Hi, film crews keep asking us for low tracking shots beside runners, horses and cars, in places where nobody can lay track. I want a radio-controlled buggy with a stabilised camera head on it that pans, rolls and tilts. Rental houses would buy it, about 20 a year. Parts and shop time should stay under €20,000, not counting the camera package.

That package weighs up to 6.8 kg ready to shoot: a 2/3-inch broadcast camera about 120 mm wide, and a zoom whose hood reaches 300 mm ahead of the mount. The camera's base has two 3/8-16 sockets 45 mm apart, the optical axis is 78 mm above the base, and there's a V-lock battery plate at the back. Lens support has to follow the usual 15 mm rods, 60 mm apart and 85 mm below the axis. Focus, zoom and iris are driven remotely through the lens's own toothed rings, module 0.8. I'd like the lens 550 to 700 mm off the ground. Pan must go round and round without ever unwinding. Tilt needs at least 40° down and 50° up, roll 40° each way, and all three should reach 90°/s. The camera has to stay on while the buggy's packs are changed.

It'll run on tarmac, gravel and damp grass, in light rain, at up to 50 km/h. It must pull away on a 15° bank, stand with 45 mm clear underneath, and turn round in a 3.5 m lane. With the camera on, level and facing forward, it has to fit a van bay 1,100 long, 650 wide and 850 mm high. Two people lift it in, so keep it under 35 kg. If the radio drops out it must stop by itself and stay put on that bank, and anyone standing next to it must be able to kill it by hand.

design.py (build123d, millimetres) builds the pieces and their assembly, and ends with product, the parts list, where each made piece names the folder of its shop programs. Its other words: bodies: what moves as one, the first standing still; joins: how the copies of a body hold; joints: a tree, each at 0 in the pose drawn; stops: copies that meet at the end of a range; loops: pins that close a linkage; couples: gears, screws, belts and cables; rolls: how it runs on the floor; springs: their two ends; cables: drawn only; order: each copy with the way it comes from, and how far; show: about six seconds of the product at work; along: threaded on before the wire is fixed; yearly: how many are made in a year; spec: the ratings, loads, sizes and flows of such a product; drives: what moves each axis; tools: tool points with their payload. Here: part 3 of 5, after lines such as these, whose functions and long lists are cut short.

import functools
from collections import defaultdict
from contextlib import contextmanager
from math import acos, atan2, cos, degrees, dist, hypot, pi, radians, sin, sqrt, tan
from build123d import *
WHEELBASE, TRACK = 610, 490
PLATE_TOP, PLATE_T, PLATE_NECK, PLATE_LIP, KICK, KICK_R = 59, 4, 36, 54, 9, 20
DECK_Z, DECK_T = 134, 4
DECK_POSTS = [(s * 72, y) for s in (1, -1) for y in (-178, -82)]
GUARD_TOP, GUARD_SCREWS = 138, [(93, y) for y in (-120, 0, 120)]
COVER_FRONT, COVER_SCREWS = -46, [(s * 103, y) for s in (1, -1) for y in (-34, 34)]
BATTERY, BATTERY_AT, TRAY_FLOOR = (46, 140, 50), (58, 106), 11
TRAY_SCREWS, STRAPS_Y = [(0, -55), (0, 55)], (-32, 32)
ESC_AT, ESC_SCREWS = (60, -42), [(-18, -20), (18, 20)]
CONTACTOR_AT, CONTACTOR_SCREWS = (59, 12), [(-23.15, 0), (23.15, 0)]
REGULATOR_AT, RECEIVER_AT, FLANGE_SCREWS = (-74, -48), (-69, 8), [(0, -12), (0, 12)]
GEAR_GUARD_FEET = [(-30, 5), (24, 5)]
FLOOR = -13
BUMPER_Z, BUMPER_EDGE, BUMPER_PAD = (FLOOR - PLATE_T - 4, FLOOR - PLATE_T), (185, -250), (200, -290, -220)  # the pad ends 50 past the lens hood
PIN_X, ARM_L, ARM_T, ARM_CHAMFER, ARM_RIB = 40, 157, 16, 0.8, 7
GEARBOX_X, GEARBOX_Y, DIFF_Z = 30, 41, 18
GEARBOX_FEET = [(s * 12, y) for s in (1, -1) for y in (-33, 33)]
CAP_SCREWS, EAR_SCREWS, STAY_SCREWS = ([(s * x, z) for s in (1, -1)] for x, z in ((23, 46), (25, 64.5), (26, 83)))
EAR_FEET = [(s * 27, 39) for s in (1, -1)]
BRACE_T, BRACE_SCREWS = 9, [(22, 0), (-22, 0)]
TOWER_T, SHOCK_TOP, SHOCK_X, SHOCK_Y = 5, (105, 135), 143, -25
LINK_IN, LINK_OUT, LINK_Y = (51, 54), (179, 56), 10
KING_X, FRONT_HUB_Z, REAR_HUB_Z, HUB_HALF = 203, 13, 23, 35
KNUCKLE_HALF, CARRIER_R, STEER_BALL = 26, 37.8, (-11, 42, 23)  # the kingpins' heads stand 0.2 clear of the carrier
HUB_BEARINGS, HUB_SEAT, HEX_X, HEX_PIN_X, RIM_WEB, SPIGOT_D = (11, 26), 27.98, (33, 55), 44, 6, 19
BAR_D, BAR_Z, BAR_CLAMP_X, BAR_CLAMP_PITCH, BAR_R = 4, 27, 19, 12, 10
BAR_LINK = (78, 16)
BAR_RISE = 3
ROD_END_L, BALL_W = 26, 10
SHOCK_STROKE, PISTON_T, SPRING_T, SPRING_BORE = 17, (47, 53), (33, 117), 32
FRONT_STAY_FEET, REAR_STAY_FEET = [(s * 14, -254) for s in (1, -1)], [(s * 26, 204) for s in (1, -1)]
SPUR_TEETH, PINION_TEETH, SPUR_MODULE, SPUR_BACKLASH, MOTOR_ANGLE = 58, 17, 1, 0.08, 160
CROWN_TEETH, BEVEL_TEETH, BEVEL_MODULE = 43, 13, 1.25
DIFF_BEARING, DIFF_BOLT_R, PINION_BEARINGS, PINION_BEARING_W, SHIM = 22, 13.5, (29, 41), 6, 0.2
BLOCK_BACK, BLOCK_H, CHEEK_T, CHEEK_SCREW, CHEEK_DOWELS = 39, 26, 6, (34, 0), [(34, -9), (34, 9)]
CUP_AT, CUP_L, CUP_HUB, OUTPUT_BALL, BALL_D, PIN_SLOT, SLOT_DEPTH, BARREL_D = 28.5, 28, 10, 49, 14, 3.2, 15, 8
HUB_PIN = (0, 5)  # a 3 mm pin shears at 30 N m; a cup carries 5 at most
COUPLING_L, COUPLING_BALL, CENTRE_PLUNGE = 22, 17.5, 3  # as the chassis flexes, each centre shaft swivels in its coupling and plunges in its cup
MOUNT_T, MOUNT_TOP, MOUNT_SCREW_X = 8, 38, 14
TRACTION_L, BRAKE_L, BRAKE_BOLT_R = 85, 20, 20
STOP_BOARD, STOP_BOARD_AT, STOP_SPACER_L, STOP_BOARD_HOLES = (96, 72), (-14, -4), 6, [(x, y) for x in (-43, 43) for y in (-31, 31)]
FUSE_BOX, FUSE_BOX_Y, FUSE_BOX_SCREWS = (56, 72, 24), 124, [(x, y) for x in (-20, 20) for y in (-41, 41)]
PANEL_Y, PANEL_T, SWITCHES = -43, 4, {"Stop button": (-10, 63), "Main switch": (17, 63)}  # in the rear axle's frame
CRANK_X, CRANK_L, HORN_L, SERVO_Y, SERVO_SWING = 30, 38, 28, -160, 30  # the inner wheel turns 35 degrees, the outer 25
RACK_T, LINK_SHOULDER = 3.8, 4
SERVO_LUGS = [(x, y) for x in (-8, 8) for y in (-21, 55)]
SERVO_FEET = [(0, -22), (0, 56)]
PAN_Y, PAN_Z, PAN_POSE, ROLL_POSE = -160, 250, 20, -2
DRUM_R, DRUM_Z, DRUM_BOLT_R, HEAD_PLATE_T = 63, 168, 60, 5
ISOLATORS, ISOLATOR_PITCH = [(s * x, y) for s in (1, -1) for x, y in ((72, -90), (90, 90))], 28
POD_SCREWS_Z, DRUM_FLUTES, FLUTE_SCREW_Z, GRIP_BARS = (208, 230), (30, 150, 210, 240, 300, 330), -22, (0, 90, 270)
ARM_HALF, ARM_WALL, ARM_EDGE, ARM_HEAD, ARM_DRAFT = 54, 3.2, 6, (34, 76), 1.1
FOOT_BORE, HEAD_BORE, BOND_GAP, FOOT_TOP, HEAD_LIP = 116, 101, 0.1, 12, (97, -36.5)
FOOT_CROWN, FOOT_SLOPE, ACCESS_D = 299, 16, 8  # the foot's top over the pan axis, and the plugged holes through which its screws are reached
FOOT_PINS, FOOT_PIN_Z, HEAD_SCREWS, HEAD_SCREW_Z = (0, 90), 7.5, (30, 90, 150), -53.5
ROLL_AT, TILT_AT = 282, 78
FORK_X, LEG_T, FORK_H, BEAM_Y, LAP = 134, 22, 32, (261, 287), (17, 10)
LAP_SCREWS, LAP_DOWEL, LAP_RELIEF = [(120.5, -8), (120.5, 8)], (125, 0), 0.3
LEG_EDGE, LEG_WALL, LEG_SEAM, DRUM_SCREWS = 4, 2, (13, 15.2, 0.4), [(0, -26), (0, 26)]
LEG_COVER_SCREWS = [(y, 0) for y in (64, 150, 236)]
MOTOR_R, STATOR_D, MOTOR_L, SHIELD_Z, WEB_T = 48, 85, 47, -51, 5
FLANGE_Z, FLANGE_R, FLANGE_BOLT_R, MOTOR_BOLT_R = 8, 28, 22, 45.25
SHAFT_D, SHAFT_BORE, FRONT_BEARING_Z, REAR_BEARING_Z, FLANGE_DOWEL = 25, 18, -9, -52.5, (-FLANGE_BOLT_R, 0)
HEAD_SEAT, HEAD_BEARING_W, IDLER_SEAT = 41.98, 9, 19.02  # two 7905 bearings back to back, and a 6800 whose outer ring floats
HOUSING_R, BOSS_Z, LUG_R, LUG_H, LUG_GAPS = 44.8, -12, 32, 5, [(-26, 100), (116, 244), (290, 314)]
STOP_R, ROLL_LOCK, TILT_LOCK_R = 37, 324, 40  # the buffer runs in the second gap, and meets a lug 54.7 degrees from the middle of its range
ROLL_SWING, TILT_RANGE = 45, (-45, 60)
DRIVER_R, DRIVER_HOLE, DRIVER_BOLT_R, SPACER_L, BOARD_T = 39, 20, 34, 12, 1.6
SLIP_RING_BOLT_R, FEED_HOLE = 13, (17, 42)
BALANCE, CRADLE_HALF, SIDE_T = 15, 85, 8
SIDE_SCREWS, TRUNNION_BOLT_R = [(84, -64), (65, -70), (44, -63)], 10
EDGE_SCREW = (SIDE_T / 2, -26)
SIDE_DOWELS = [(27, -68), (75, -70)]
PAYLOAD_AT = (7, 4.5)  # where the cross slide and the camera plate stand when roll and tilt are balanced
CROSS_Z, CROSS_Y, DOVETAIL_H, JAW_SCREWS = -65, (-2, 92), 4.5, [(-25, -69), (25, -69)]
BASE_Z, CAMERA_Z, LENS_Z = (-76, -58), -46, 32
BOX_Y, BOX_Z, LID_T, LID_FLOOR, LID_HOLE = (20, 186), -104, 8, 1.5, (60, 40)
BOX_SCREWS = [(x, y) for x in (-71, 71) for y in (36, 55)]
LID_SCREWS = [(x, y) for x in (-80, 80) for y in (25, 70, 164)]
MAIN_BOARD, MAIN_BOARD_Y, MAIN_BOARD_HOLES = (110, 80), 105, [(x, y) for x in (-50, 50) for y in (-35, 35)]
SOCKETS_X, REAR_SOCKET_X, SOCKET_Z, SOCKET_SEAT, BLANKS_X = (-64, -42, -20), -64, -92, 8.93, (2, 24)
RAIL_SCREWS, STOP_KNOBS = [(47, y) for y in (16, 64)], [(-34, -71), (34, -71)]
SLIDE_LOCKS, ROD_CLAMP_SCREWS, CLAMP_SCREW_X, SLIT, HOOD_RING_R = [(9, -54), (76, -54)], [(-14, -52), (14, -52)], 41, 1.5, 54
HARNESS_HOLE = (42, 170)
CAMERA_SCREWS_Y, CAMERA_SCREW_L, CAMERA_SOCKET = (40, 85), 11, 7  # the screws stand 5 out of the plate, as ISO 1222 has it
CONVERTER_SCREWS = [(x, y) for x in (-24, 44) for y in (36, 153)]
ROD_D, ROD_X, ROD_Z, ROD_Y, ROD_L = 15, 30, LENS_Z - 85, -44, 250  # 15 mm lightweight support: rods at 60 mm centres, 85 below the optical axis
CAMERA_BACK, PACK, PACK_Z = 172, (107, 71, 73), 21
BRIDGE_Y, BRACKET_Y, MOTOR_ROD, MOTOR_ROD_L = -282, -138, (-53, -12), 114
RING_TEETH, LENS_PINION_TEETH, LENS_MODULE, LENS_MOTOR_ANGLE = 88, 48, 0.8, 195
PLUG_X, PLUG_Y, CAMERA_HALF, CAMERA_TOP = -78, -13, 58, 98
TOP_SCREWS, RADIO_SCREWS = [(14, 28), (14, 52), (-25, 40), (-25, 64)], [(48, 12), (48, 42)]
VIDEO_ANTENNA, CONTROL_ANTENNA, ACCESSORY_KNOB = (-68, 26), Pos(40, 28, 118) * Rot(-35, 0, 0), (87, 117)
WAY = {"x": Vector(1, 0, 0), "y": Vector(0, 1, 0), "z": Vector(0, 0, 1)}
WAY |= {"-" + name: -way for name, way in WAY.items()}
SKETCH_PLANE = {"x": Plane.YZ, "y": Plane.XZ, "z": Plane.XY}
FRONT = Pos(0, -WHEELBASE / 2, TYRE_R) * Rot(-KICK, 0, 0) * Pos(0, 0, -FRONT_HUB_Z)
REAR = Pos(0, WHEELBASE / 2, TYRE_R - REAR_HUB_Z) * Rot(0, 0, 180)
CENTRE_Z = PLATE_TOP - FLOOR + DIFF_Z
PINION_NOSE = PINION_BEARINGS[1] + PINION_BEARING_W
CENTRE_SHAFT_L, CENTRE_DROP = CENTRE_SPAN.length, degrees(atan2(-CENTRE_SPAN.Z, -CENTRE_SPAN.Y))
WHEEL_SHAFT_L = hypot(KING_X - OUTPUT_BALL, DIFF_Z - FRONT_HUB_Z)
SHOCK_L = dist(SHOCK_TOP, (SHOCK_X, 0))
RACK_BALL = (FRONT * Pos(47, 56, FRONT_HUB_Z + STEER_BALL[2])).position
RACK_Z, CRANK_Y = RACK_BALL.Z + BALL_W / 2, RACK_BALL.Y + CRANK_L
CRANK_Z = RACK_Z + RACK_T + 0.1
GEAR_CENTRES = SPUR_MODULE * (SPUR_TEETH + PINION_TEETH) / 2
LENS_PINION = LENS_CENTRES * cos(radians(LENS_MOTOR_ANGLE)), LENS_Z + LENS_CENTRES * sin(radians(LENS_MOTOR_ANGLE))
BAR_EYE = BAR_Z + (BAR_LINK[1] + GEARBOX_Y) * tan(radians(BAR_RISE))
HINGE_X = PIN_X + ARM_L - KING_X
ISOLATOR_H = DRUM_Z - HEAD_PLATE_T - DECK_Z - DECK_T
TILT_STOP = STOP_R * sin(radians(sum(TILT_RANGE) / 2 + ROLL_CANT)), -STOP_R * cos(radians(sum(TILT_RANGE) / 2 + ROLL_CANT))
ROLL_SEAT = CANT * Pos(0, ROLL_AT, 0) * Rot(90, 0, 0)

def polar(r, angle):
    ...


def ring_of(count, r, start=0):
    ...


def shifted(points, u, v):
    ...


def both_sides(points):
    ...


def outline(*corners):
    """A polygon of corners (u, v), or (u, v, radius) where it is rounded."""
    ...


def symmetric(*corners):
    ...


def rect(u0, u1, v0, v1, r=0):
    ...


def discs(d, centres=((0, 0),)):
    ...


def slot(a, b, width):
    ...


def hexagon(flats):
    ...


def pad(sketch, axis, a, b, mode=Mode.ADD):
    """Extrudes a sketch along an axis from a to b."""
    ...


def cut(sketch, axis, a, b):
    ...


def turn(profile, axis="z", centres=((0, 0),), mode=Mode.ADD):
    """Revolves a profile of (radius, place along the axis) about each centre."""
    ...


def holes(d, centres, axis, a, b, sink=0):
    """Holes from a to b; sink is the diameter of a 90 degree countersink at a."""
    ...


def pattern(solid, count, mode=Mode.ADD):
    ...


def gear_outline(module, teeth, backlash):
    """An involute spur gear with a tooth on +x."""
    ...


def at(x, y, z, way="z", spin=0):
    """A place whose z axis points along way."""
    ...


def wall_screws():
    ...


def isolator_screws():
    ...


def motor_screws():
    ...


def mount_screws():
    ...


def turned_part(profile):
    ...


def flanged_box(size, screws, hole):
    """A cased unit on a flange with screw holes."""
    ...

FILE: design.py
def make_contactor():  # a cover and two boots close in its studs
    with BuildPart() as part:
        pad(slot(*CONTACTOR_SCREWS, 9), "z", 0, 8)
        turn([(0, 0), (19.75, 0), (19.75, 48, 2), (0, 48)])
        pad(rect(-9, 9, -17, 17, 6), "z", 48, 62)
        holes(4, CONTACTOR_SCREWS, "z", 0, 8)
    return part.part


def make_servo_regulator():
    with BuildPart() as part:
        flanged_box((20, 33, 18), FLANGE_SCREWS, 4)
    return part.part


def make_receiver():
    with BuildPart() as part:
        flanged_box((28, 38, 20), FLANGE_SCREWS, 4)
    return part.part


def make_fuse_box():
    side = FUSE_BOX[0] / 2
    with BuildPart() as part:
        flanged_box(FUSE_BOX, FUSE_BOX_SCREWS, 3.4)
        for s in (1, -1):
            cut(rect(-9, 9, 11, 19, 2), "x", s * side, s * (side - 7))
    return part.part


def make_stop_button():
    return turned_part([(0, -28), (7.4, -28), (7.4, -12), (8, -12), (8, 0), (10, 0), (10, 3), (6, 3), (6, 10), (14.5, 12), (14.5, 18, 2), (0, 20.6)])


def make_main_switch():
    with BuildPart() as part:
        turn([(0, -28), (7.4, -28), (7.4, -12), (8, -12), (8, 0), (9.5, 0), (9.5, 6, 1), (0, 6)])
        pad(slot((0, -6), (0, 6), 4), "z", 6, 14)
    return part.part


def make_switch_nut():
    with BuildPart() as part:
        pad(hexagon(19), "z", 0, 4)
        holes(16, [(0, 0)], "z", 0, 4)
    return part.part


def make_battery_plug():
    with BuildPart() as part:
        pad(rect(-9, 9, 11, 19, 2), "x", -6.5, 0)
        pad(rect(-11, 11, 10, 20, 2), "x", 0, 14)
    return part.part


def make_battery():
    with BuildPart() as part:
        Box(*BATTERY, align=(Align.CENTER, Align.CENTER, Align.MIN))
        fillet(part.edges().filter_by(Axis.Y), 2)
    return part.part


def make_battery_strap():
    w, top = BATTERY[0] / 2 + 2.3, BATTERY[2] + TRAY_FLOOR
    with BuildPart() as part:
        pad(rect(-w - 1.5, w + 1.5, 1.5, top + 1.5, 1.5), "y", -10, 10)
        cut(rect(-w, w, 3, top), "y", -10, 10)
    return part.part


def make_isolator():
    with BuildPart() as part:
        with Locations(*[at(0, y, ISOLATOR_H / 2, "y") for y in (-19, -8, -2.7, 2.7, 8, 19)]):
            Torus(ISOLATOR_H / 2 - 3, 1.6)
        for z in (0, ISOLATOR_H - 7):
            pad(rect(-5, 5, -21, 21), "z", z, z + 7)
        holes(4, [(0, -ISOLATOR_PITCH / 2), (0, ISOLATOR_PITCH / 2)], "z", 0, ISOLATOR_H)
    return part.part


# ================================================================ Bought units of the head

def make_stator():
    return turned_part([(26.5, -38), (28, -38), (28, -43, 2), (40, -43, 2), (40, -38), (STATOR_D / 2, -38), (STATOR_D / 2, -15), (40, -15), (40, -10.5, 2), (28, -10.5, 2), (28, -15), (26.5, -15)])


def make_read_head():
    with BuildPart() as part:
        pad(rect(-8, 8, -25, -11.5, 1), "z", SHIELD_Z - SPACER_L, -59.4)
    return part.part


def make_slip_ring():
    with BuildPart() as part:
        turn([(0, -4), (8, -4), (8, 0), (17, 0), (17, 2), (8, 2), (8, 38), (4, 38), (4, 20), (0, 20)])
        holes(3.4, ring_of(3, SLIP_RING_BOLT_R), "z", 0, 2)
    return part.part


def make_display():
    with BuildPart() as part:
        pad(rect(-95.7, -76.3, 222.3, 249.7), "y", -20, -17)
    return part.part


def make_head_radio():
    with BuildPart() as part:
        pad(rect(-96, -74, 220, 238, 1), "y", 13, 17)
    return part.part


def swivel_antenna(r, plug, profile, lean):
    with BuildPart() as part:
        turn([(0, -plug), (r, -plug), (r, 0), (4.6, 0), (4.6, 7), (0, 7)])
        with Locations((0, 0, 7)):
            Sphere(5.4)
        add(turn([(0, 0), (4.2, 0), *profile], mode=Mode.PRIVATE).moved(Pos(0, 0, 7) * lean))
    return part.part


def v_lock(end, mode):
    """The undercut V-lock wedge, lying on its side, and its way in from x = end."""
    for neck, y in ((0, CAMERA_BACK - 4), (2, CAMERA_BACK - 2)):
        pad(outline(*[(x, PACK_Z + z) for z, x in both_sides([(8 - neck, -20), (16 - neck, 20), (16 - neck, end)])]), "y", y, y + 2, mode)


def make_camera():
    def section(y, half, low, top, bevel):
        return symmetric((half - 14, low), (half, low + 16), (half, top - 1.3 * bevel), (half - bevel, top)).moved(Pos(0, y, 0) * Plane.XZ.location)
    side = -CAMERA_HALF
    with BuildPart() as part:
        loft([section(-44, 42, -14, 76, 14), section(-30, 54, -38, 88, 20), section(2, CAMERA_HALF, CAMERA_Z, CAMERA_TOP, 23), section(128, CAMERA_HALF, CAMERA_Z, CAMERA_TOP, 23), section(150, 54, -32, 92, 18)], ruled=True)
        pad(symmetric((40, -26), (50, -16), (50, 72), (40, 84)), "y", 150, CAMERA_BACK)  # battery plate
        v_lock(60, Mode.SUBTRACT)
        floor = CAMERA_BACK - 4
        cut(rect(20, 46, PACK_Z - 6, PACK_Z + 6), "y", floor - 4, floor)
        pad(outline((22.1, floor - 1.2), (46, floor - 1.2), (46, floor), (28, floor), (22.1, floor + 0.7)), "z", PACK_Z - 5, PACK_Z + 5)  # the sprung latch
        pad(outline((-42, 72), (-40, 80), (-22, 95), (0, 102), (16, 102), (16, 72)), "x", -20, 20)  # microphone hump
        skin = part.part - part.part.moved(Pos(0, 0, -0.8))
        for x in (10, 24):  # panel seams over the nose
            for s in (1, -1):
                path = [(s * (x + 4), 0), (s * (x + 4), -14), (s * x, -20), (s * x, -39)]
                add(skin & pad(outline(*path, *shifted(path[::-1], s, 0)), "z", 70, 105, Mode.PRIVATE), mode=Mode.SUBTRACT)
        for y in (12, 110):  # notches in the upper edges
            for s in (1, -1):
                cut(outline((y - 9, CAMERA_TOP), (y + 9, CAMERA_TOP), (y + 2, 80), (y - 2, 80)), "x", s * 38, s * CAMERA_HALF)
        for x in (-12, 0, 12):  # vents under the nose
            cut(rect(x - 1.5, x + 1.5, -36, -28, 1), "y", -40, -29)
        pad(rect(-24, 24, 104, 140, 4), "z", 90, CAMERA_TOP + 5)
        pad(outline((-30, 4, 2), (-31, 52, 4), (-10, 70, 6), (12, 70, 4), (18, 58, 2), (18, 4, 2)), "x", side - 3, -40)  # switch panel
        cut(outline((-24, 9, 2), (-25, 49, 4), (-8, 64, 6), (10, 64, 4), (13, 56, 2), (13, 9, 2)), "x", side - 3, side - 1.5)
        turn([(2, side - 8), (4.5, side - 8), (4.5, side - 4), (6.5, side - 4), (6.5, side), (2, side)], "x", [(4, 47), (-15, 19)])  # BNC sockets
        turn([(0, side - 7), (4, side - 7), (5, side - 6), (5, side), (0, side)], "x", [(14.5, 38)])  # menu knob
        turn([(0, -45), (4, -45), (4, -47), (8, -47), (8, -44), (11, -42), (11, -25), (0, -25)], "y", [(-45, -10)])  # lens socket
        pad(outline((112, -20, 2), (112, 68, 2), (132, 68, 2), (132, -20, 2)), "x", side - 4, -40)  # rear connector cover
        for y in range(68, 104, 7):  # cooling slots
            cut(rect(y, y + 3, 20, 56, 1), "x", side, side + 2)
        cut(rect(30, 120, -10, 58, 5), "x", -side, -side - 1.5)  # monitor door
        holes(44, [(0, LENS_Z)], "y", -44, -32)
        holes(9.525, [(0, y) for y in CAMERA_SCREWS_Y], "z", CAMERA_Z, CAMERA_Z + CAMERA_SOCKET)
        holes(4, TOP_SCREWS, "z", CAMERA_TOP, CAMERA_TOP - 8)
        holes(4, RADIO_SCREWS, "x", side, side + 8)
    return part.part


def make_camera_battery():  # balances the lens, and keeps the camera running while the car's packs are changed
    w, l, h = PACK
    with BuildPart() as part:
        pad(rect(-w / 2, w / 2, PACK_Z - h / 2, PACK_Z + h / 2, 8), "y", CAMERA_BACK, CAMERA_BACK + l)
        fillet(part.faces().sort_by(Axis.Y)[-1].edges(), 6)
        v_lock(22, Mode.ADD)
    return part.part


def make_camera_screw():
    with BuildPart() as part:
        turn([(0, 3.5), (8, 3.5), (8, 0), (9.525 / 2, 0), (9.525 / 2, -CAMERA_SCREW_L), (0, -CAMERA_SCREW_L)])
        cut(hexagon(4), "z", 3.5, 0.5)
    return part.part


def make_lens():
    with BuildPart() as part:
        turn([(0, -33), (22, -33), (22, -44), (37, -44), (37, -56), (35, -58), (35, -72), (31, -74), (31, -84), (33, -85), (33, -92), (30, -94), (30, -118), (31.5, -119), (31.5, -126), (30, -127), (30, -145), (28, -145),
              (28, -166), (33, -166), (33, -177), (28, -177), (28, -198), (34, -198), (34, -209), (28, -209), (28, -258), (42, -258), (47.5, -266), (47.5, -304), (45, -304), (45, -300), (42, -300), (42, -295), (39, -295),
              (39, -290), (36, -290), (36, -280), (0, -280)], "y")
    return part.part


def make_front_element():
    with BuildPart() as part:
        with Locations((0, -293 + 110, 0)):
            Sphere(110)
        pad(discs(72), "y", -300, -280, Mode.INTERSECT)
    return part.part


def lens_ring(r, length):
    pad(gear_outline(LENS_MODULE, RING_TEETH, 0.1), "z", -3, 3)
    turn([(0, -9.9), (r, -9.9), (r, length), (0, length)])
    holes(56.1, [(0, 0)], "z", -10, length)


def make_lens_ring():
    with BuildPart() as part:
        lens_ring(32, 10.9)
    return part.part


def make_focus_ring():
    with BuildPart() as part:
        lens_ring(33.5, 38.9)
        turn([(33, 6), (37, 6), (39.5, 38.9), (33, 38.9)])
        for z in (8, 18, 28):
            pattern(pad(rect(35, 38.5 + z / 13, -2, 2), "z", z, z + 8.5, Mode.PRIVATE), 30)
    return part.part


def make_lens_hood():
    def mouth(y, w, h):
        return symmetric((w - 10, -h, 6), (w, 12 - h, 6), (w, h - 12, 6), (w - 10, h, 6)).moved(Pos(0, y, 0) * Plane.XZ.location)
    with BuildPart() as part:
        loft([mouth(-304, 57, 50), mouth(-340, 64, 51.5)])
        loft([mouth(-306, 54.5, 47.5), mouth(-340, 61.5, 49)], mode=Mode.SUBTRACT)
        turn([(47.5, -270), (51, -270), (HOOD_RING_R, -274), (HOOD_RING_R, -294), (49.5, -304), (47.5, -304)], "y")
        holes(91, [(0, 0)], "y", -300, -307)
        cut(discs(2, ring_of(72, HOOD_RING_R + 0.3)), "y", -272, -280)
    return part.part


def make_lens_motor():  # y = 0 is the plane of its pinion
    (x, z), (rod_x, rod_z) = LENS_PINION, MOTOR_ROD
    with BuildPart() as part:
        pad(outline((rod_x - 12, rod_z - 10, 2), (rod_x + 12, rod_z - 10, 2), (x + 12, z + 12, 9), (x - 12, z + 12, 9)), "y", -27, -4)
        pad(outline((rod_x - 10, 6), (PLUG_X - 7, -2, 1), (PLUG_X - 7, -6), (rod_x - 10, -6)), "y", PLUG_Y - 8, PLUG_Y + 8)
        turn([(0, -80), (9.5, -80), (10.5, -79), (10.5, -44), (10, -43.5), (10.5, -43), (10.5, -20), (0, -20)], "z", [(rod_x, -15.5)])
        turn([(3.5, -12), (3.5, -20), (6, -20), (6, -5), (0, -5), (0, -12)], "z", [(PLUG_X, PLUG_Y)])
        turn([(0, -28), (4, -28), (5, -27), (0, -27)], "y", [LENS_PINION])
        holes(ROD_D, [MOTOR_ROD], "y", -27, -4)
        holes(6.05, [LENS_PINION], "y", -4, -20)
        holes(3, [(x - 6, z + 7), (x + 3, z - 12), (x - 8, z - 14)], "y", -27, -26.4)  # case screws
    return part.part


def make_lens_pinion():
    with BuildPart() as part:
        pad(gear_outline(LENS_MODULE, LENS_PINION_TEETH, 0.1), "z", -3, 3)
        pad(discs(6), "z", 3, 19.9)
    return part.part


def make_motor_plug():
    grip = [point for z in (8, 12, 16) for point in ((7, z), (6.4, z + 0.5), (7, z + 1))]
    return turned_part([(0, -7), (3.5, -7), (3.5, 0), (6, 0), (6, 5), (7, 5), *grip, (7, 21), (4.5, 23), (4.5, 30), (3.2, 41), (0, 41)])


def make_video_radio():
    with BuildPart() as part:
        pad(outline((20, -2, 2), (62, -2, 2), (62, 50, 2), (50, 60, 2), (20, 60, 2)), "x", -CAMERA_HALF - 18, -CAMERA_HALF)
        holes(4.5, RADIO_SCREWS, "x", -CAMERA_HALF - 18, -CAMERA_HALF, sink=8.96)
        holes(6, [VIDEO_ANTENNA], "z", 60, 40)
    return part.part


def make_control_radio():
    with BuildPart() as socket:
        turn([(0, -14), (6, -14), (6, 0), (3, 0), (3, -8), (0, -8)])
    with BuildPart() as part:
        pad(rect(2, 50, 18, 62, 12), "z", CAMERA_TOP, CAMERA_TOP + 12)
        add(socket.part.moved(CONTROL_ANTENNA))
        holes(4.5, TOP_SCREWS[:2], "z", CAMERA_TOP + 12, CAMERA_TOP, sink=8.96)
    return part.part


def make_accessory_clamp():
    with BuildPart() as part:
        pad(outline((30, CAMERA_TOP), (96, CAMERA_TOP), (96, 124, 3), (76, 124, 3), (76, CAMERA_TOP + 6, 2), (30, CAMERA_TOP + 6, 2)), "x", -32, -18)
        holes(4.5, TOP_SCREWS[2:], "z", CAMERA_TOP + 6, CAMERA_TOP, sink=8.96)
        holes(4, [ACCESSORY_KNOB], "x", -32, -18)
    return part.part

def make_converter():
    top = BOX_Z - LID_T
    with BuildPart() as part:
        pad(rect(-30, 50, 30, 162, 3), "z", top - 3, top)
        pad(rect(-30, 50, 43, 149, 3), "z", top - 13, top)
        pad(rect(-22, 50, 43, 80, 3), "z", top - 21, top)
        holes(3.4, CONVERTER_SCREWS, "z", top - 3, top)
    return part.part


# ================================================================ Assembly: every copy's place, body, joins and step

PLACES, BODIES, SCREWS = defaultdict(list), defaultdict(list), {}
JOINS, JOINTS, LOOPS, COUPLES, STOPS, SPRINGS, DRIVES, WHEELS, ORDER = ([] for _ in range(9))
OPEN_STEPS = [ORDER]
# Screws in metal, set screws, shock glands and shaft nuts are fitted with medium thread locker, which no join lists


class Station:
    """A frame on a body, in which copies are placed and fitted."""

    def __init__(self, frame, body):
        self.frame, self.body = frame, body

    def sub(self, place=Location(), body=None):
        return Station(self.frame * place, body or self.body)

    def point(self, *xyz):
        return [round(v, 4) for v in (self.frame * Pos(*(xyz or (0, 0, 0)))).position]

    def way(self, way):
        return [round(v, 6) for v in (self.frame * Pos(WAY.get(way, way))).position - self.frame.position]

    def place(self, piece, place=Location()):
        PLACES[piece].append(self.frame * place)
        BODIES[self.body].append(f"{piece}-{len(PLACES[piece])}")
        return BODIES[self.body][-1]

    def step(self, copies, way="z", travel=60):
        OPEN_STEPS[-1].append({"put": copies, "from": self.way(way), "travel": travel})

    def steer(self, *moves):
        """Gives the last step a way of several straight moves, from its place outward."""
        OPEN_STEPS[-1][-1] = {"put": OPEN_STEPS[-1][-1]["put"], "path": [self.way(move) for move in moves]}

    def put(self, piece, place=Location(), way="z", travel=60, **joined):
        copy = self.place(piece, place)
        self.step([copy], way, travel)
        JOINS.extend([copy, other, how] for how, other in joined.items())
        return copy

    def screws(self, kind, d, length, centres, way, level):
        """Screws that come from way; their heads bear at level on that axis."""
        SCREWS[f"{kind} screw M{d}x{length}"] = kind, d, length
        return self.each(f"{kind} screw M{d}x{length}", centres, way, level, length + 1)

    def each(self, piece, centres, way, level, travel):
        spots = [SKETCH_PLANE[way[-1]].from_local_coords(centre) + WAY[way[-1]] * level for centre in centres]
        copies = [self.place(piece, at(*spot, way)) for spot in spots]
        self.step(copies, way, travel)
        return copies

    def dowels(self, centres, way, level, holder):
        join("press", holder, *self.each("Dowel", centres, way, level, 18))

    def bearing(self, name, z, turning, way, travel=40):
        """Both rings of a bearing on this station's axis; gives (outer, inner)."""
        rings = self.place(f"{name} bearing outer", Pos(0, 0, z)), self.sub(body=turning).place(f"{name} bearing inner", Pos(0, 0, z))
        self.step(list(rings), way, travel)
        return rings

    @contextmanager
    def group(self, name, way="z", travel=100):
        """What is fitted inside is built aside, and then put in as one."""
        OPEN_STEPS.append([])
        yield
        ORDER.append({"group": name, "steps": OPEN_STEPS.pop()})
        self.step(["@" + name], way, travel)

    def joint(self, on, kind="hinge", axis="z", name=None, **more):
        JOINTS.append({"name": name or self.body, "type": kind, "on": on.body, "moves": self.body, "at": self.point(), "axis": self.way(axis), **more})

    def loop(self, other, xyz, axis="z", **more):
        LOOPS.append({"between": [self.body, other.body], "at": self.point(*xyz), "axis": self.way(axis), **more})


def join(how, copy, *others):
    JOINS.extend([other, copy, how] for other in others)


def couple(follows, drive, ratio, *between, **more):
    COUPLES.append({"follows": follows, "drive": drive, "ratio": ratio, "between": list(between), **more})


def meshing(angle, wheel, pinion):
    """How far a pinion is turned when it stands at that angle beside a wheel with a tooth on +x."""
    return angle + 180 + (180 + angle * wheel) / pinion


def fit_cup(station):
    cup = station.put("Drive cup", travel=20)
    join("press", cup, *station.each("Hub pin", [HUB_PIN], "y", -8, 20))
    return cup


def fit_shaft(shaft, piece, length):
    """A shaft with its drive pin; gives the pin."""
    return shaft.put("Drive pin", at(0, -10, length, "y"), "y", 25, press=shaft.put(piece))


def fit_differential(housing, body, wheel, spin, back):
    """A differential with its wheel and bearings; gives the wheel, the outer rings and the stations of its outputs."""
    diff = housing.sub(body=body)
    unit = [diff.place("Differential case"), diff.place("Cross pin", at(-14, 0, 0, "x")), *[diff.place("Side gear", at(0, 0, 0, way)) for way in ("z", "-z")],
            *[diff.place("Spider gear", at(0, 0, 0, way, 18)) for way in ("x", "-x")]]
    diff.step(unit)
    gear = diff.put(wheel, Rot(0, 0, spin), "-z")
    diff.screws("Sunk", 3, 12, ring_of(4, DIFF_BOLT_R, 45), "-z", -back)
    for way, s in (("z", 1), ("-z", -1)):  # the shims are chosen for 0.1 to 0.2 of backlash
        diff.each("Differential shim", [(0, 0)], way, s * (DIFF_BEARING - SHIM), 25)
    rings = [housing.bearing("Differential", z, body, way) for z, way in ((DIFF_BEARING, "z"), (-DIFF_BEARING - 5, "-z"))]
    join("press", unit[0], *[inner for _, inner in rings])  # push fits against a shoulder
    return gear, [outer for outer, _ in rings], [diff.sub(at(0, 0, s * CUP_AT, way)) for s, way in ((1, "z"), (-1, "-z"))]


def fit_gearbox(axle, end):
    """Gives the crown wheel and its pinion, the input cup and the two output cups."""
    diff, pinion = axle.sub(at(0, 0, DIFF_Z, "x"), f"{end} differential"), axle.sub(at(0, 0, DIFF_Z, "-y"), f"{end} pinion")
    gears = axle.sub(Pos(0, 0, DIFF_Z))
    axle.put("Gearbox case")
    with axle.group(f"{end} gear set", "-y"):
        block = gears.put("Pinion block")
        bore, (head, tail) = pinion.sub(body=axle.body), PINION_BEARINGS
        with pinion.group(pinion.body):  # a tube of 19 bore passes the teeth and presses the outer ring into the block
            bevel = pinion.put("Bevel pinion")
            pinion.put("Pinion shim", Pos(0, 0, -head), "-z")
            rings = [bore.bearing("Pinion", -head - PINION_BEARING_W, pinion.body, "-z")]  # pressed by its inner ring, with the pinion's head on the anvil
        rings.append(bore.bearing("Pinion", -tail - PINION_BEARING_W, pinion.body, "-z"))  # pressed by both rings, with head and block on a stepped anvil
        join("press", block, *[outer for outer, _ in rings])
        join("press", bevel, *[inner for _, inner in rings])
        cups = [fit_cup(pinion.sub(at(0, 0, -PINION_NOSE, "-z")))]
        with axle.group(f"{end} differential", "-x", 8):
            crown, seats, outputs = fit_differential(diff.sub(body=axle.body), diff.body, "Crown wheel", 90, 19)
        for ring, side in zip(seats, (gears, gears.sub(Rot(0, 180, 0)))):
            side.dowels(CHEEK_DOWELS, "x", DIFF_BEARING - 5, block)
            side.put("Gearbox cheek", Pos(DIFF_BEARING, 0, 0), "x", press=ring)
            side.screws("Sunk", 4, 12, [CHEEK_SCREW], "x", DIFF_BEARING + CHEEK_T)
        cups += [fit_cup(output) for output in outputs]
    axle.put("Tower", way="z")
    axle.put("Gearbox cap", way="-y")
    axle.screws("Button", 4, 30, CAP_SCREWS, "-y", -18)
    axle.screws("Cap", 4, 20, EAR_SCREWS, "-y", -5)
    axle.screws("Button", 3, 12, EAR_FEET, "-y", -5)
    axle.put("Pin brace", at(0, GEARBOX_Y, 0, "y", 180), "-z")
    axle.screws("Button", 5, 20, BRACE_SCREWS, "y", GEARBOX_Y + BRACE_T)
    diff.joint(axle, axis="z" if end == "front" else "-z")
    pinion.joint(axle, axis="-z" if end == "front" else "z")
    return (crown, bevel), cups[0], cups[1:]


def fit_centre_shaft(output, axle, end, drop):
    """A centre shaft with its universal joint, on an output of the centre differential; gives the pin that runs in the axle's input cup."""
    cross = output.sub(Pos(0, 0, COUPLING_BALL))
    shaft = cross.sub(Rot(drop, 0, 0), f"{end} centre shaft")
    barrel = shaft.sub(at(0, 0, 0, "y"), f"{end} centre barrel")
    with output.group(shaft.body):
        pin = fit_shaft(shaft, "Centre shaft", CENTRE_SHAFT_L)
        barrel.put("Joint barrel", travel=20)
        coupling = output.put("Shaft coupling", way="-z", travel=20)
        cross.put("Drive pin", at(-10, 0, 0, "x"), "x", 25, press=coupling)
    output.steer((0, 0, 15), (0, 80, 0))
    join("press", coupling, *output.each("Hub pin", [HUB_PIN], "y", -8, 20))
    barrel.joint(output, axis="x")
    shaft.joint(barrel, axis="y")
    shaft.sub(body=f"{end} pinion").loop(shaft, (0, 0, CENTRE_SHAFT_L), "y", type="slot", along=axle.way("y"))
    return pin


def fit_centre_drive(car):
    centre = car.sub(at(0, 0, CENTRE_Z, "y", 180))
    mount = car.sub(at(0, -DIFF_BEARING, CENTRE_Z, "-y"))
    motor = mount.sub(Pos(*polar(GEAR_CENTRES, MOTOR_ANGLE), MOUNT_T))
    rotor = motor.sub(Rot(0, 0, -meshing(180 - MOTOR_ANGLE, SPUR_TEETH, PINION_TEETH)), "traction motor")
    spur, (rear, front), outputs = fit_differential(centre, "centre shaft", "Spur gear", 0, 21)
    centre.put("Centre mount", Pos(0, 0, DIFF_BEARING), press=rear)
    with mount.group("traction motor"):
        mount.put("Motor mount", press=front)
        unit = [motor.place("Traction motor"), rotor.place("Traction rotor")]
        motor.step(unit)
        mount.screws("Sunk", 4, 14, motor_screws(), "-z", 0)
        brake = [motor.place("Brake", Pos(0, 0, TRACTION_L)), rotor.place("Brake disc", Pos(0, 0, TRACTION_L))]
        motor.step(brake)
        join("press", unit[1], brake[1])
        motor.screws("Cap", 3, 25, ring_of(3, BRAKE_BOLT_R), "z", TRACTION_L + BRAKE_L)
        gear = rotor.sub(at(0, 0, -MOUNT_T - 1, "-z"))
        pinion = gear.put("Motor pinion")
        gear.screws("Set", 4, 5, [(0, 15)], "y", 7)
    centre.sub(body="centre shaft").joint(car)
    pins = [fit_centre_shaft(outputs[0], car.sub(REAR), "rear", 0), fit_centre_shaft(outputs[1], car.sub(FRONT), "front", CENTRE_DROP)]
    rotor.joint(car, axis="-z")
    couple(rotor.body, "centre shaft", -SPUR_TEETH / PINION_TEETH, pinion, spur)
    DRIVES.append({"joint": "rear differential", "by": unit, "rated": 10, "peak": 20, "speed": 10700, "brake": True})  # the torque of both axles together
    return pins


def fit_rod_end(link, toward, holder, piece="Rod end"):
    """A rod end round the ball at the holder's origin, its shank toward a point."""
    centre = holder.frame.position
    along, axis = (Vector(toward) - centre).normalized(), Vector(holder.way("z"))
    end = Station(Plane(centre, along, axis - along * axis.dot(along)).location, link)
    copies = [end.place(piece), holder.place(f"{piece} ball")]
    end.step(copies, "-x", 20)


def fit_link(piece, body, inner, outer, way, planar=False):
    """A turnbuckle between the balls at two stations."""
    a, b = inner.frame.position, outer.frame.position
    link = Station(Plane(a, z_dir=b - a).location, body)
    with inner.group(body, way, 14):
        link.put(piece, Pos(0, 0, (b - a).length / 2))
        fit_rod_end(body, b, inner, "Left-hand rod end")
        fit_rod_end(body, a, outer)
    if planar:
        inner.sub(body=body).joint(inner)
    else:
        link.joint(inner, "ball", range={"tilt": [-15, 15], "lean": [-15, 15], "turn": [-5, 5]})
    link.loop(outer, (0, 0, (b - a).length), type="ball")


def fit_shock(axle, arm, corner, s, spring):
    lean = degrees(atan2(SHOCK_X - SHOCK_TOP[0], SHOCK_TOP[1]))
    top = (s * SHOCK_TOP[0], SHOCK_TOP[1])
    shock = axle.sub(Pos(top[0], SHOCK_Y, top[1]) * Rot(0, 180 - s * lean, 0), f"{corner} shock")
    rod = shock.sub(body=f"{corner} shock rod")
    with shock.group(shock.body, "-z", 40):
        body = shock.put("Shock body")
        with rod.group(rod.body, "-z", 130):
            bar = rod.put("Shock rod")
            piston = rod.put("Shock piston", way="-z")
            rod.each("Lock nut M4", [(0, 0)], "-z", PISTON_T[0], 10)
        shock.put("Rod seal", Pos(0, 0, 80.75))
        gland = shock.put("Shock gland")
        shock.put("Shock collar", way="-z")
        shock.put("Bladder", way="-z")
        shock.put("Shock cap", way="-z")
        bump = rod.put("Bump stop", Pos(0, 0, SHOCK_L - ROD_END_L - 12), press=bar)
        coil = shock.put(spring, Pos(0, 0, SPRING_T[0]), travel=110)
        rod.put("Spring seat")
        fit_rod_end(rod.body, shock.point(), axle.sub(at(s * SHOCK_X, SHOCK_Y, 0, "y"), arm.body))
        axle.put("Shock stand-off", at(top[0], 0, top[1], "-y"), "y")
    axle.screws("Button", 5, 45, [top], "y", TOWER_T)
    axle.each("Washer M5", [top], "-y", SHOCK_Y - 4.1, 12)
    axle.each("Lock nut M5", [top], "-y", SHOCK_Y - 5.1, 12)
    arm.screws("Button", 4, 35, [(SHOCK_X - PIN_X, 0)], "-y", 0.2 - GEARBOX_Y)
    shock.joint(axle, axis="y")
    rod.joint(shock, "slide", range=[-SHOCK_STROKE, SHOCK_STROKE])
    rod.loop(arm, (0, 0, SHOCK_L), "y", type="ball")
    SPRINGS.append({"copy": coil, "from": [shock.body, shock.point(0, 0, SPRING_T[0])], "to": [rod.body, shock.point(0, 0, SPRING_T[1])]})
    STOPS.extend([{"joint": arm.body, "at": arm_angle(SHOCK_STROKE), "between": [piston, body]}, {"joint": arm.body, "at": arm_angle(-SHOCK_STROKE), "between": [bump, gland]}])


def arm_angle(stroke):
    """How far a lower arm has risen when its shock is longer by stroke."""
    top, arm = dist(SHOCK_TOP, (PIN_X, 0)), SHOCK_X - PIN_X
    opening = lambda length: degrees(acos((top ** 2 + arm ** 2 - length ** 2) / (2 * top * arm)))
    return round(opening(SHOCK_L) - opening(SHOCK_L + stroke), 2)


def fit_stub_axle(hub, wheel, barrel, shaft, housing):
    seats = wheel.sub(body=hub.body)
    rings = [seats.bearing("Wheel", HUB_BEARINGS[0], wheel.body, "-z")]
    wheel.put("Bearing spacer")
    rings.append(seats.bearing("Wheel", HUB_BEARINGS[1], wheel.body, "z"))
    with wheel.group(shaft.body, "-z", 110):
        pin = fit_shaft(shaft, "Wheel shaft", WHEEL_SHAFT_L)
        barrel.put("Joint barrel", travel=20)
        stub = wheel.put("Stub axle", travel=20)
        wheel.put("Drive pin", at(-10, 0, 0, "x"), "x", 25, press=stub)
    join("press", housing, *[outer for outer, _ in rings])
    join("press", stub, *[inner for _, inner in rings])  # push fits, which the wheel nut clamps
    wheel.put("Wheel hex")
    wheel.put("Hex pin", at(0, -11, HEX_PIN_X, "y"), "y", 30, press=stub)
    return pin


def fit_corner(axle, end, s, cup):
    """One corner's arm, shaft, hub, link and shock; gives the stations of its arm, hub and wheel."""
    side = "left" if (s > 0) == (end == "front") else "right"
    corner, out, hub_z = f"{end} {side}", "x" if s > 0 else "-x", FRONT_HUB_Z if end == "front" else REAR_HUB_Z
    arm = axle.sub(at(s * PIN_X, 0, 0, "z" if s > 0 else "-z"), f"{corner} arm")
    carrier = axle.sub(Pos(s * KING_X, 0, hub_z), f"{corner} carrier")
    hub = carrier.sub(body=f"{corner} knuckle") if end == "front" else carrier
    wheel = carrier.sub(at(0, 0, 0, out), f"{corner} wheel")
    slope = degrees(atan2(hub_z - DIFF_Z, KING_X - OUTPUT_BALL))
    shaft = carrier.sub(Rot(0, -s * (90 + slope), 0), f"{corner} shaft")
    barrel = wheel.sub(at(0, 0, 0, "y"), f"{corner} barrel")
    axle.put("Hinge pin", at(s * PIN_X, -45, 0, "y"), "-y", 100)
    arm.put("Lower arm", way="-y", travel=110)
    with carrier.group(f"{corner} hub", out, 40):
        if end == "front":
            pin = fit_stub_axle(hub, wheel, barrel, shaft, hub.put(f"{side.title()} knuckle"))
            carrier.put(f"{side.title()} carrier", way=(-s, 0, 0), travel=180)
            for way, level in (("z", 1), ("-z", -1)):
                hub.each("Pivot screw", [(0, 0)], way, level * (KNUCKLE_HALF + 12), 25)
        else:
            pin = fit_stub_axle(hub, wheel, barrel, shaft, hub.put("Rear hub", Rot(0, 0, 90 - s * 90)))
    for way, level in (("y", 1), ("-y", -1)):
        carrier.each("Pivot screw", [(s * HINGE_X, -hub_z)], way, level * (HUB_HALF + 12), 25)
    arm.joint(axle, axis=(0, -s, 0), range=[arm_angle(SHOCK_STROKE), arm_angle(-SHOCK_STROKE)])
    carrier.sub(Pos(s * HINGE_X, 0, -hub_z)).joint(arm, axis="y")
    if end == "front":
        hub.joint(carrier)
    wheel.joint(hub, axis="z" if side == "left" else "-z")
    barrel.joint(wheel, axis="x")
    shaft.joint(barrel, axis="y")
    axle.sub(body=f"{end} differential").loop(shaft, (s * OUTPUT_BALL, 0, DIFF_Z), "y", type="slot", along=axle.way("x"))
    couple(wheel.body, f"{end} differential", 1, pin, cup)
    balls = [axle.sub(at(s * x, LINK_Y, z, "y"), body) for (x, z), body in ((LINK_IN, axle.body), (LINK_OUT, carrier.body))]
    fit_link("Upper link", f"{corner} link", *balls, "z", planar=True)
    for ball, (length, grip) in zip(balls, ((22, TOWER_T), (30, 10))):
        ball.screws("Button", 4, length, [(0, 0)], "-z", -BALL_W / 2 - grip)
        ball.each("Lock nut M4", [(0, 0)], "z", BALL_W / 2, 30)
    fit_shock(axle, arm, corner, s, f"{end.title()} spring")
    return arm, hub, wheel


def fit_axle(axle, end, pin, bevels, input_cup, cups):
    if end == "rear":
        couple("rear pinion", "rear differential", CROWN_TEETH / BEVEL_TEETH, *bevels[::-1], unit=True)
        couple("centre shaft", "rear pinion", 1, pin, input_cup)
    else:
        couple("front pinion", "centre shaft", 1, input_cup, pin)
        couple("front differential", "front pinion", BEVEL_TEETH / CROWN_TEETH, *bevels, unit=True)
    corners = [fit_corner(axle, end, s, cup) for s, cup in zip((1, -1), cups)]
    axle.put("Pin brace", at(0, -GEARBOX_Y, 0, "-y"), "-y")
    axle.screws("Button", 5, 20, BRACE_SCREWS, "-y", -GEARBOX_Y - BRACE_T)
    for s, (arm, _, _) in zip((1, -1), corners):
        foot = axle.sub(Pos(s * BAR_LINK[0], BAR_LINK[1], 0), arm.body)
        foot.put("Bar link")
        foot.steer((0, 8, 0), (0, 0, 6), (s * 30, 60, 0), (0, 0, 100))
        foot.screws("Button", 4, 20, [(0, 0)], "-z", -ARM_RIB / 2)
    legs = axle.sub(Pos(0, -GEARBOX_Y, BAR_Z) * Rot(BAR_RISE, 0, 0))
    with legs.group(f"{end} anti-roll bar", "-y", 90):
        bar = legs.put("Anti-roll bar")
        collars = GEARBOX_Y + BAR_LINK[1] - 11
        legs.each("Bar collar", both_sides([(BAR_LINK[0], 0)]), "y", collars, 30)
        legs.screws("Set", 3, 3, both_sides([(BAR_LINK[0], collars + 2.5)]), "z", 5)
    tips = [[arm.body, axle.point(s * BAR_LINK[0], BAR_LINK[1], BAR_EYE)] for s, (arm, _, _) in zip((1, -1), corners)]
    SPRINGS.append({"copy": bar, "from": tips[0], "to": tips[1]})
    for x in (BAR_CLAMP_X, -BAR_CLAMP_X):
        axle.put("Bar clamp", at(x, -GEARBOX_Y, BAR_Z, "-y"), "-y")
        axle.screws("Button", 3, 12, [(x, BAR_Z + side * BAR_CLAMP_PITCH / 2) for side in (-1, 1)], "-y", -GEARBOX_Y - 5)
        axle.screws("Set", 3, 3, [(x, BAR_Z)], "-y", -GEARBOX_Y - 5)
    return corners


def from_below(car, centres, d=4, length=12):
    car.screws("Sunk", d, length, centres, "-z", PLATE_TOP - PLATE_T)


def fit_steering(car, knuckles):
    posts = both_sides([(CRANK_X, CRANK_Y)])
    crank, idler = (car.sub(Pos(*post, CRANK_Z), body) for post, body in zip(posts, ("servo bellcrank", "idler bellcrank")))
    servo = car.sub(Pos(CRANK_X, SERVO_Y, CRANK_Z - 20))
    horn = servo.sub(body="steering")
    rack, drag = car.sub(Pos(CRANK_X, RACK_BALL.Y, RACK_Z), "steering rack"), car.sub(Pos(CRANK_X + HORN_L, CRANK_Y, RACK_Z), "drag link")
    car.each("Steering post", posts, "z", PLATE_TOP, 60)
    car.put("Servo mount", Pos(CRANK_X, SERVO_Y, PLATE_TOP))
    from_below(car, posts + shifted(SERVO_FEET, CRANK_X, SERVO_Y))
    with car.group("steering linkage"):
        rack.put("Steering rack", Pos(-CRANK_X, 0, 0))
        crank.put("Servo bellcrank")
        idler.put("Idler bellcrank")
        drag.put("Drag link", way="-z")
        unit = [servo.place("Servo"), horn.place("Servo horn")]
        servo.step(unit, "y", 100)
        for station, centre, level in ((crank, (0, -CRANK_L), 0), (idler, (0, -CRANK_L), 0), (crank, (HORN_L, 0), 0), (horn, (HORN_L, 0), 20)):
            station.each("Link screw", [centre], "-z", level - LINK_SHOULDER, 12)
    servo.screws("Cap", 4, 12, SERVO_LUGS, "z", 4)
    horn.joint(car, range=[-SERVO_SWING, SERVO_SWING])
    for station, on in ((crank, car), (idler, car), (rack, crank), (drag, crank)):
        station.joint(on)
    rack.loop(idler, (-2 * CRANK_X, 0, 0))
    drag.loop(horn, (0, SERVO_Y - CRANK_Y, 0))
    DRIVES.append({"joint": "steering", "by": unit, "rated": 2, "peak": 3.4, "speed": 300})
    for s, side, knuckle in zip((1, -1), ("left", "right"), knuckles):
        inner, outer = car.sub(Pos(s * RACK_BALL.X, RACK_BALL.Y, RACK_BALL.Z), rack.body), knuckle.sub(Pos(s * STEER_BALL[0], *STEER_BALL[1:]))
        fit_link("Tie rod", f"{side} tie rod", inner, outer, "y")
        for ball, length, above, below in ((inner, 22, RACK_T, 0), (outer, 25, 0, 7)):
            ball.screws("Button", 4, length, [(0, 0)], "z", BALL_W / 2 + above)
            ball.each("Lock nut M4", [(0, 0)], "-z", -BALL_W / 2 - below, 7)
        outer.steer((0, 0, -8), (0, 50, 0))


def fit_electrics(car):
    for piece, place, screws in (("Speed controller", ESC_AT, ESC_SCREWS), ("Contactor", CONTACTOR_AT, CONTACTOR_SCREWS), ("Servo regulator", REGULATOR_AT, FLANGE_SCREWS), ("Receiver", RECEIVER_AT, FLANGE_SCREWS)):
        car.put(piece, Pos(*place, PLATE_TOP), travel=100)
        from_below(car, shifted(screws, *place), length=10)
    for place in both_sides([BATTERY_AT]):
        tray = car.sub(Pos(*place, PLATE_TOP))
        with tray.group(f"battery {len(PLACES['Battery']) + 1}"):
            holder = tray.put("Battery tray")
            tray.put("Battery", Pos(0, 0, TRAY_FLOOR))
            straps = [tray.place("Battery strap", Pos(0, y, 0)) for y in STRAPS_Y]
            OPEN_STEPS[-1].append({"put": straps, "in_place": "tied"})
            join("tie", holder, *straps)  # hook-and-loop straps through the tray's slots
        from_below(car, shifted(TRAY_SCREWS, *place))
    tray = car.sub(Pos(0, 0, CENTRE_Z + MOUNT_TOP))
    tray.put("Radio tray")
    tray.screws("Button", 4, 10, mount_screws(), "z", 3)
    board, fuses = tray.sub(Pos(*STOP_BOARD_AT, 3)), tray.sub(Pos(0, FUSE_BOX_Y, 3))
    board.each("Short spacer", STOP_BOARD_HOLES, "z", 0, 10)
    board.put("Stop board", Pos(0, 0, STOP_SPACER_L))
    board.screws("Button", 3, 6, STOP_BOARD_HOLES, "z", STOP_SPACER_L + BOARD_T)
    box = fuses.put("Fuse box")
    fuses.screws("Cap", 3, 10, FUSE_BOX_SCREWS, "z", 6)
    for spin in (0, 180):
        fuses.sub(Rot(0, 0, spin)).put("Battery plug", Pos(FUSE_BOX[0] / 2, 0, 0), "x", 12, press=box)  # held by its sprung contacts and pulled by hand


def fit_switches(rear):
    with rear.group("switches", "-y"):
        rear.put("Switch bracket")
        for piece, centre in SWITCHES.items():
            rear.each(piece, [centre], "-y", PANEL_Y, 35)
            rear.each("Switch nut", [centre], "y", PANEL_Y + PANEL_T, 30)
    rear.screws("Button", 4, 30, STAY_SCREWS, "-y", -5)


def fit_deck(car):
    car.each("Deck post", DECK_POSTS, "z", PLATE_TOP, 80)
    from_below(car, DECK_POSTS, 5, 16)
    top = DECK_Z + DECK_T
    with car.group("deck"):
        car.put("Deck", Pos(0, 0, DECK_Z))
        car.each("Isolator", shifted(ISOLATORS, 0, PAN_Y), "z", top, 20)
        car.screws("Button", 4, 10, isolator_screws(), "-z", DECK_Z)
    car.screws("Button", 5, 12, DECK_POSTS, "z", top)
    car.screws("Button", 4, 10, both_sides([(CRANK_X, CRANK_Y)]), "z", top)
    car.put("Front stay", way="y", travel=25)
    car.screws("Button", 4, 10, FRONT_STAY_FEET, "z", top + 6)
    car.sub(REAR).put("Rear stay")
    from_below(car, REAR_STAY_FEET)
    car.sub(FRONT).screws("Button", 4, 25, STAY_SCREWS, "-y", 0)
    fit_switches(car.sub(REAR))
    for spin in (0, 180):
        car.sub(Rot(0, 0, spin)).put("Side guard", way="x")
    from_below(car, both_sides(GUARD_SCREWS))
    car.put("Body cover")
    car.screws("Button", 4, 12, COVER_SCREWS, "z", GUARD_TOP + 3)


def fit_car(car):
    front, rear = car.sub(FRONT), car.sub(REAR)
    car.put("Chassis plate")
    with rear.group("rear gearbox"):
        rear_gearbox = fit_gearbox(rear, "rear")
    rear.screws("Sunk", 5, 16, GEARBOX_FEET, "-z", FLOOR - PLATE_T)
    with car.group("centre drive", "-y", 30):
        rear_pin, front_pin = fit_centre_drive(car)
    car.put("Gear guard", travel=80)
    from_below(car, mount_screws() + GEAR_GUARD_FEET)
    with front.group("front gearbox", "-y", 130):
        front_gearbox = fit_gearbox(front, "front")
    with front.group("bumper", "-z"):
        front.put("Bumper pad", way="-y", glue=front.put("Bumper plate"))
    front.screws("Sunk", 5, 20, GEARBOX_FEET, "-z", BUMPER_Z[0])
    corners = fit_axle(front, "front", front_pin, *front_gearbox) + fit_axle(rear, "rear", rear_pin, *rear_gearbox)
    car.put("Front wall", Rot(0, 0, 180))
    car.put("Rear wall")
    from_below(car, wall_screws())
    fit_steering(car, [hub for _, hub, _ in corners[:2]])
    fit_electrics(car)
    fit_deck(car)
    for _, _, wheel in corners:
        with wheel.group(wheel.body):
            WHEELS.append([wheel.body, wheel.put("Tyre", Pos(0, 0, TRACK / 2 - KING_X), travel=90, glue=wheel.put("Rim"))])
        wheel.put("Wheel nut", Pos(0, 0, HEX_X[1] + RIM_WEB))


def fit_drive(fixed, moving, name, cover, spin=0, **limits):
    """A direct drive, built aside and screwed by its back to the web of the link that carries it; spin turns its board toward the harness."""
    back = fixed.sub(Rot(0, 0, spin))
    with fixed.group(f"{name} drive"):
        housing = fixed.put("Motor housing")
        front = fixed.bearing("Head", FRONT_BEARING_Z, moving.body, "z")
        stator = fixed.put("Stator", way="-z", glue=housing)
        shaft = moving.put("Hollow shaft", travel=70)
        moving.dowels([FLANGE_DOWEL], "z", FLANGE_Z - 6, shaft)
        moving.put("Shaft key")
        moving.steer((0, 5, 0), (0, 0, -60))
        with moving.group(f"{name} rotor", "-z"):
            rotor = moving.put("Rotor", way="-z", glue=moving.put("Rotor hub"))
        moving.put("Preload shim", Pos(0, 0, REAR_BEARING_Z + HEAD_BEARING_W), "-z")  # chosen for 150 N, which 420 N along the shaft would undo
        with fixed.group(f"{name} end shield", "-z"):
            shield = back.put("End shield")
            rear = fixed.bearing("Head", REAR_BEARING_Z, moving.body, "-z")
        join("press", shield, rear[0])
        join("press", housing, front[0])
        join("press", shaft, front[1], rear[1])  # push fits, which the shaft nut clamps
        moving.put("Encoder ring", way="-z", glue=moving.put("Shaft nut", way="-z"))
        spacers, board = ring_of(3, DRIVER_BOLT_R, 90), SHIELD_Z - SPACER_L
        back.each("Spacer", spacers, "-z", SHIELD_Z, 20)
        with fixed.group(f"{name} driver", "-z"):
            back.put("Read head", solder=back.put("Axis driver", at(0, 0, board, "-z")))
        if cover:
            back.each("Spacer", spacers, "-z", board - BOARD_T, 10)
        else:
            back.screws("Button", 3, 6, spacers, "-z", board - BOARD_T)
    fixed.screws("Cap", 3, 16, ring_of(6, MOTOR_BOLT_R), "-z", SHIELD_Z - WEB_T)
    if cover:
        back.put(cover, way="-z")
        back.screws("Button", 3, 8, spacers, "-z", board - BOARD_T - SPACER_L - 2.4)
    moving.joint(fixed, name=name, **limits)
    DRIVES.append({"joint": name, "by": [stator, rotor], "rated": 2.5, "peak": 8, "speed": 100})
    return shaft


def fit_buffer(moving, centre, holder):
    """The pin and rubber sleeve that meet a drive's lugs; z = 0 is the drive's face."""
    pin = moving.put("Stop pin", Pos(*centre, 1 - LUG_H), "-z", 25, press=holder)
    moving.put("Buffer", Pos(*centre, 1 - LUG_H), "-z", 10, press=pin)


def fit_pan(car, arm):
    base, plate = car.sub(Pos(0, PAN_Y, 0)), DRUM_Z - HEAD_PLATE_T
    with base.group("pan base"):
        drum = base.put("Pan drum", Pos(0, 0, PAN_Z))
        base.put("Grip ring", Pos(0, 0, PAN_Z), travel=80, glue=drum)
        for angle in DRUM_FLUTES:
            base.sub(Rot(0, 0, angle)).screws("Button", 3, 5, [(0, PAN_Z + FLUTE_SCREW_Z)], "x", DRUM_R)
        base.put("Small grommet", at(-DRUM_R, 0, sum(POD_SCREWS_Z) / 2, "-x"), "-x", press=drum)
        shaft = fit_drive(base.sub(Pos(0, 0, PAN_Z)), arm.sub(Pos(0, 0, PAN_Z)), "pan", None)
        with base.group("head plate", "-z"):
            base.put("Large grommet", Pos(*FEED_HOLE, DRUM_Z), press=base.put("Head plate", Pos(0, 0, plate)))
            unit = [base.place("Slip ring", Pos(0, 0, DRUM_Z)), arm.place("Slip ring rotor", Pos(0, 0, DRUM_Z))]
            base.step(unit)
            base.screws("Button", 3, 6, ring_of(3, SLIP_RING_BOLT_R), "z", DRUM_Z + 2)
            join("press", shaft, arm.put("Drive bush", Pos(0, 0, DRUM_Z), press=unit[1]))
        base.screws("Sunk", 5, 14, ring_of(6, DRUM_BOLT_R), "-z", plate)
        with base.group("display pod", "-x"):
            pod = base.put("Display pod")
            base.put("Head radio", way="x", glue=pod)
        base.screws("Cap", 4, 12, [(0, z) for z in POD_SCREWS_Z], "-x", -DRUM_R - 8)
        base.put("Display", way="-y", travel=10, glue=pod)
        base.put("Blade antenna", at(-102, 0, 255, "-x"), "-x", glue=pod)
    car.screws("Sunk", 4, 12, isolator_screws(), "z", DRUM_Z)
    with arm.group("pan arm"):
        casting = arm.put("Pan arm")
        arm.put("Foot insert", Pos(0, 0, PAN_Z), "-z", glue=casting)
        for angle in FOOT_PINS:
            join("press", casting, *arm.sub(Rot(0, 0, angle)).each("Insert pin", [(0, PAN_Z + FOOT_PIN_Z)], "x", FOOT_BORE / 2 - 5, 12))
        arm.sub(ROLL_SEAT).put("Head insert", way="-z", glue=casting)
        for angle in HEAD_SCREWS:
            arm.sub(ROLL_SEAT * Rot(0, 0, angle)).screws("Button", 3, 10, [(0, HEAD_SCREW_Z)], "x", ARM_HALF)
    arm.screws("Cap", 4, 10, ring_of(4, FLANGE_BOLT_R, 45), "z", PAN_Z + FOOT_TOP)
    for x, y in ring_of(4, FLANGE_BOLT_R, 45):
        arm.put("Hole plug", Pos(x, y, FOOT_CROWN + y * tan(radians(FOOT_SLOPE))), travel=15, press=casting)


def fit_leg(leg, piece):
    copy = leg.put(piece)
    leg.put("Leg cover", Pos(FORK_X - LEG_T, 0, 0), "-x")
    leg.screws("Button", 3, 6, LEG_COVER_SCREWS, "-x", FORK_X - LEG_T)
    return copy


def fit_lap(side, leg):
    side.dowels([LAP_DOWEL], "y", BEAM_Y[1] - LAP[1] - 6, leg)
    side.screws("Sunk", 5, 20, LAP_SCREWS, "y", BEAM_Y[1])


def fit_control_box(cradle):
    top = BASE_Z[0]
    box = cradle.put("Control box", way="-z")
    cradle.put("Grommet", Pos(*HARNESS_HOLE, top), travel=10, press=box)
    join("press", box, *cradle.each("Blanking plug", [(x, SOCKET_Z) for x in BLANKS_X], "-y", BOX_Y[0], 10))
    cradle.screws("Button", 4, 10, BOX_SCREWS, "-z", top - 2)
    cradle.put("Main board", at(0, MAIN_BOARD_Y, top - 8, "-z"), "-z")
    cradle.screws("Button", 3, 6, shifted(MAIN_BOARD_HOLES, 0, MAIN_BOARD_Y), "-z", top - 8 - BOARD_T)
    for x, y, way in [*[(x, BOX_Y[0], "-y") for x in SOCKETS_X], (REAR_SOCKET_X, BOX_Y[1], "y")]:
        port = cradle.sub(at(x, y, SOCKET_Z, way))
        port.put("Box plug", travel=10, press=port.put("Panel socket", travel=10, press=box))  # the plug has a push-pull latch
    cradle.put("Lid grommet", at(*LID_HOLE, BOX_Z - LID_T, "-z"), "-z", press=cradle.put("Box lid", way="-z"))
    cradle.screws("Button", 3, 14, LID_SCREWS, "-z", BOX_Z - LID_T + 2)
    cradle.put("Converter", way="-z")
    cradle.screws("Button", 3, 6, CONVERTER_SCREWS, "-z", BOX_Z - LID_T - 3)


def fit_fork(arm, fork, cradle):
    roll, tilt = fork.sub(at(0, ROLL_AT, 0, "-y")), cradle.sub(at(TILT_AT + BALANCE, 0, 0, "-x"))
    fit_drive(arm.sub(ROLL_SEAT), roll, "camera roll", "Roll cover", 180, range=[ROLL_POSE - ROLL_SWING, ROLL_POSE + ROLL_SWING])
    with fork.group("fork beam", "-y"):
        fit_buffer(roll, (-STOP_R, 0), fork.put("Fork beam"))
    fork.screws("Cap", 4, 12, ring_of(4, FLANGE_BOLT_R, 45), "-y", BEAM_Y[0] + 7)
    fork.put("Roll drum", way="-y", travel=80)
    fork.screws("Button", 3, 10, DRUM_SCREWS, "-y", BEAM_Y[0] - 4)
    roll.sub(Rot(0, 0, ROLL_LOCK)).each("Axis lock", [(0, -LUG_H / 2)], "x", 66, 22)
    with fork.group("drive leg", "-y"):
        leg = fit_leg(fork, "Drive leg")
        fit_drive(fork.sub(at(TILT_AT, 0, 0, "-x")), tilt, "tilt", "Tilt cover", range=list(TILT_RANGE))
        with cradle.group("cradle", "-x"):
            base = cradle.put("Cradle base")
            slide = cradle.sub(Pos(PAYLOAD_AT[0], 0, 0))
            with slide.group("cross slide", "y"):
                for piece in ("Cross slide", "Gib", "Lock rail", "Guide rail"):
                    slide.put(piece)
                slide.screws("Sunk", 4, 16, both_sides(RAIL_SCREWS), "z", BASE_Z[1] + 11)
                slide.each("Slide lock", SLIDE_LOCKS, "-x", -55, 16)  # at 0.5 N m each they hold 700 N, against 100 N of payload at full tilt and braking
            cradle.put("Cross jaw", way="y")
            cradle.each("Cross lock", JAW_SCREWS, "y", CROSS_Y[1] + 6, 16)
            for way, s in (("x", 1), ("-x", -1)):
                cradle.dowels(SIDE_DOWELS, way, s * (CRADLE_HALF - SIDE_T - 6), base)
            fit_buffer(tilt, TILT_STOP[::-1], cradle.put("Drive side plate", Pos(CRADLE_HALF - SIDE_T, 0, 0), "x"))
            cradle.screws("Button", 4, 16, SIDE_SCREWS, "x", CRADLE_HALF)
            tilt.each("Tilt axis lock", [(0, -TILT_LOCK_R)], "z", 20.5, 22)  # both locks are backed off here; they are run in for loading and carrying
            fit_control_box(cradle)
        cradle.screws("Sunk", 4, 14, ring_of(4, FLANGE_BOLT_R, 45), "-x", CRADLE_HALF - SIDE_T)
    fit_lap(fork, leg)
    idler = cradle.sub(at(-CRADLE_HALF, 0, 0, "-x"))
    with cradle.group("idler side", "-x"):
        cradle.put("Idler side plate", Pos(-CRADLE_HALF, 0, 0))
        cradle.screws("Button", 3, 5, shifted([EDGE_SCREW], -CRADLE_HALF, 0), "-y", -15)
        trunnion = idler.put("Tilt trunnion")
        cradle.screws("Sunk", 4, 16, ring_of(3, TRUNNION_BOLT_R, 90), "x", SIDE_T - CRADLE_HALF)
    cradle.screws("Button", 4, 16, SIDE_SCREWS, "-x", -CRADLE_HALF)
    right, end = fork.sub(Rot(0, 180, 0)), fork.sub(at(-FORK_X, 0, 0, "-x"))
    with fork.group("idler leg", "-x"):
        leg = fit_leg(right, "Idler leg")
    fit_lap(right, leg)
    _, inner = end.bearing("Small", -16, cradle.body, "z")
    join("press", trunnion, inner)  # a push fit, which the cap clamps
    end.sub(body=cradle.body).put("Idler cap")
    end.sub(body=cradle.body).screws("Button", 5, 20, [(0, 0)], "z", 1)
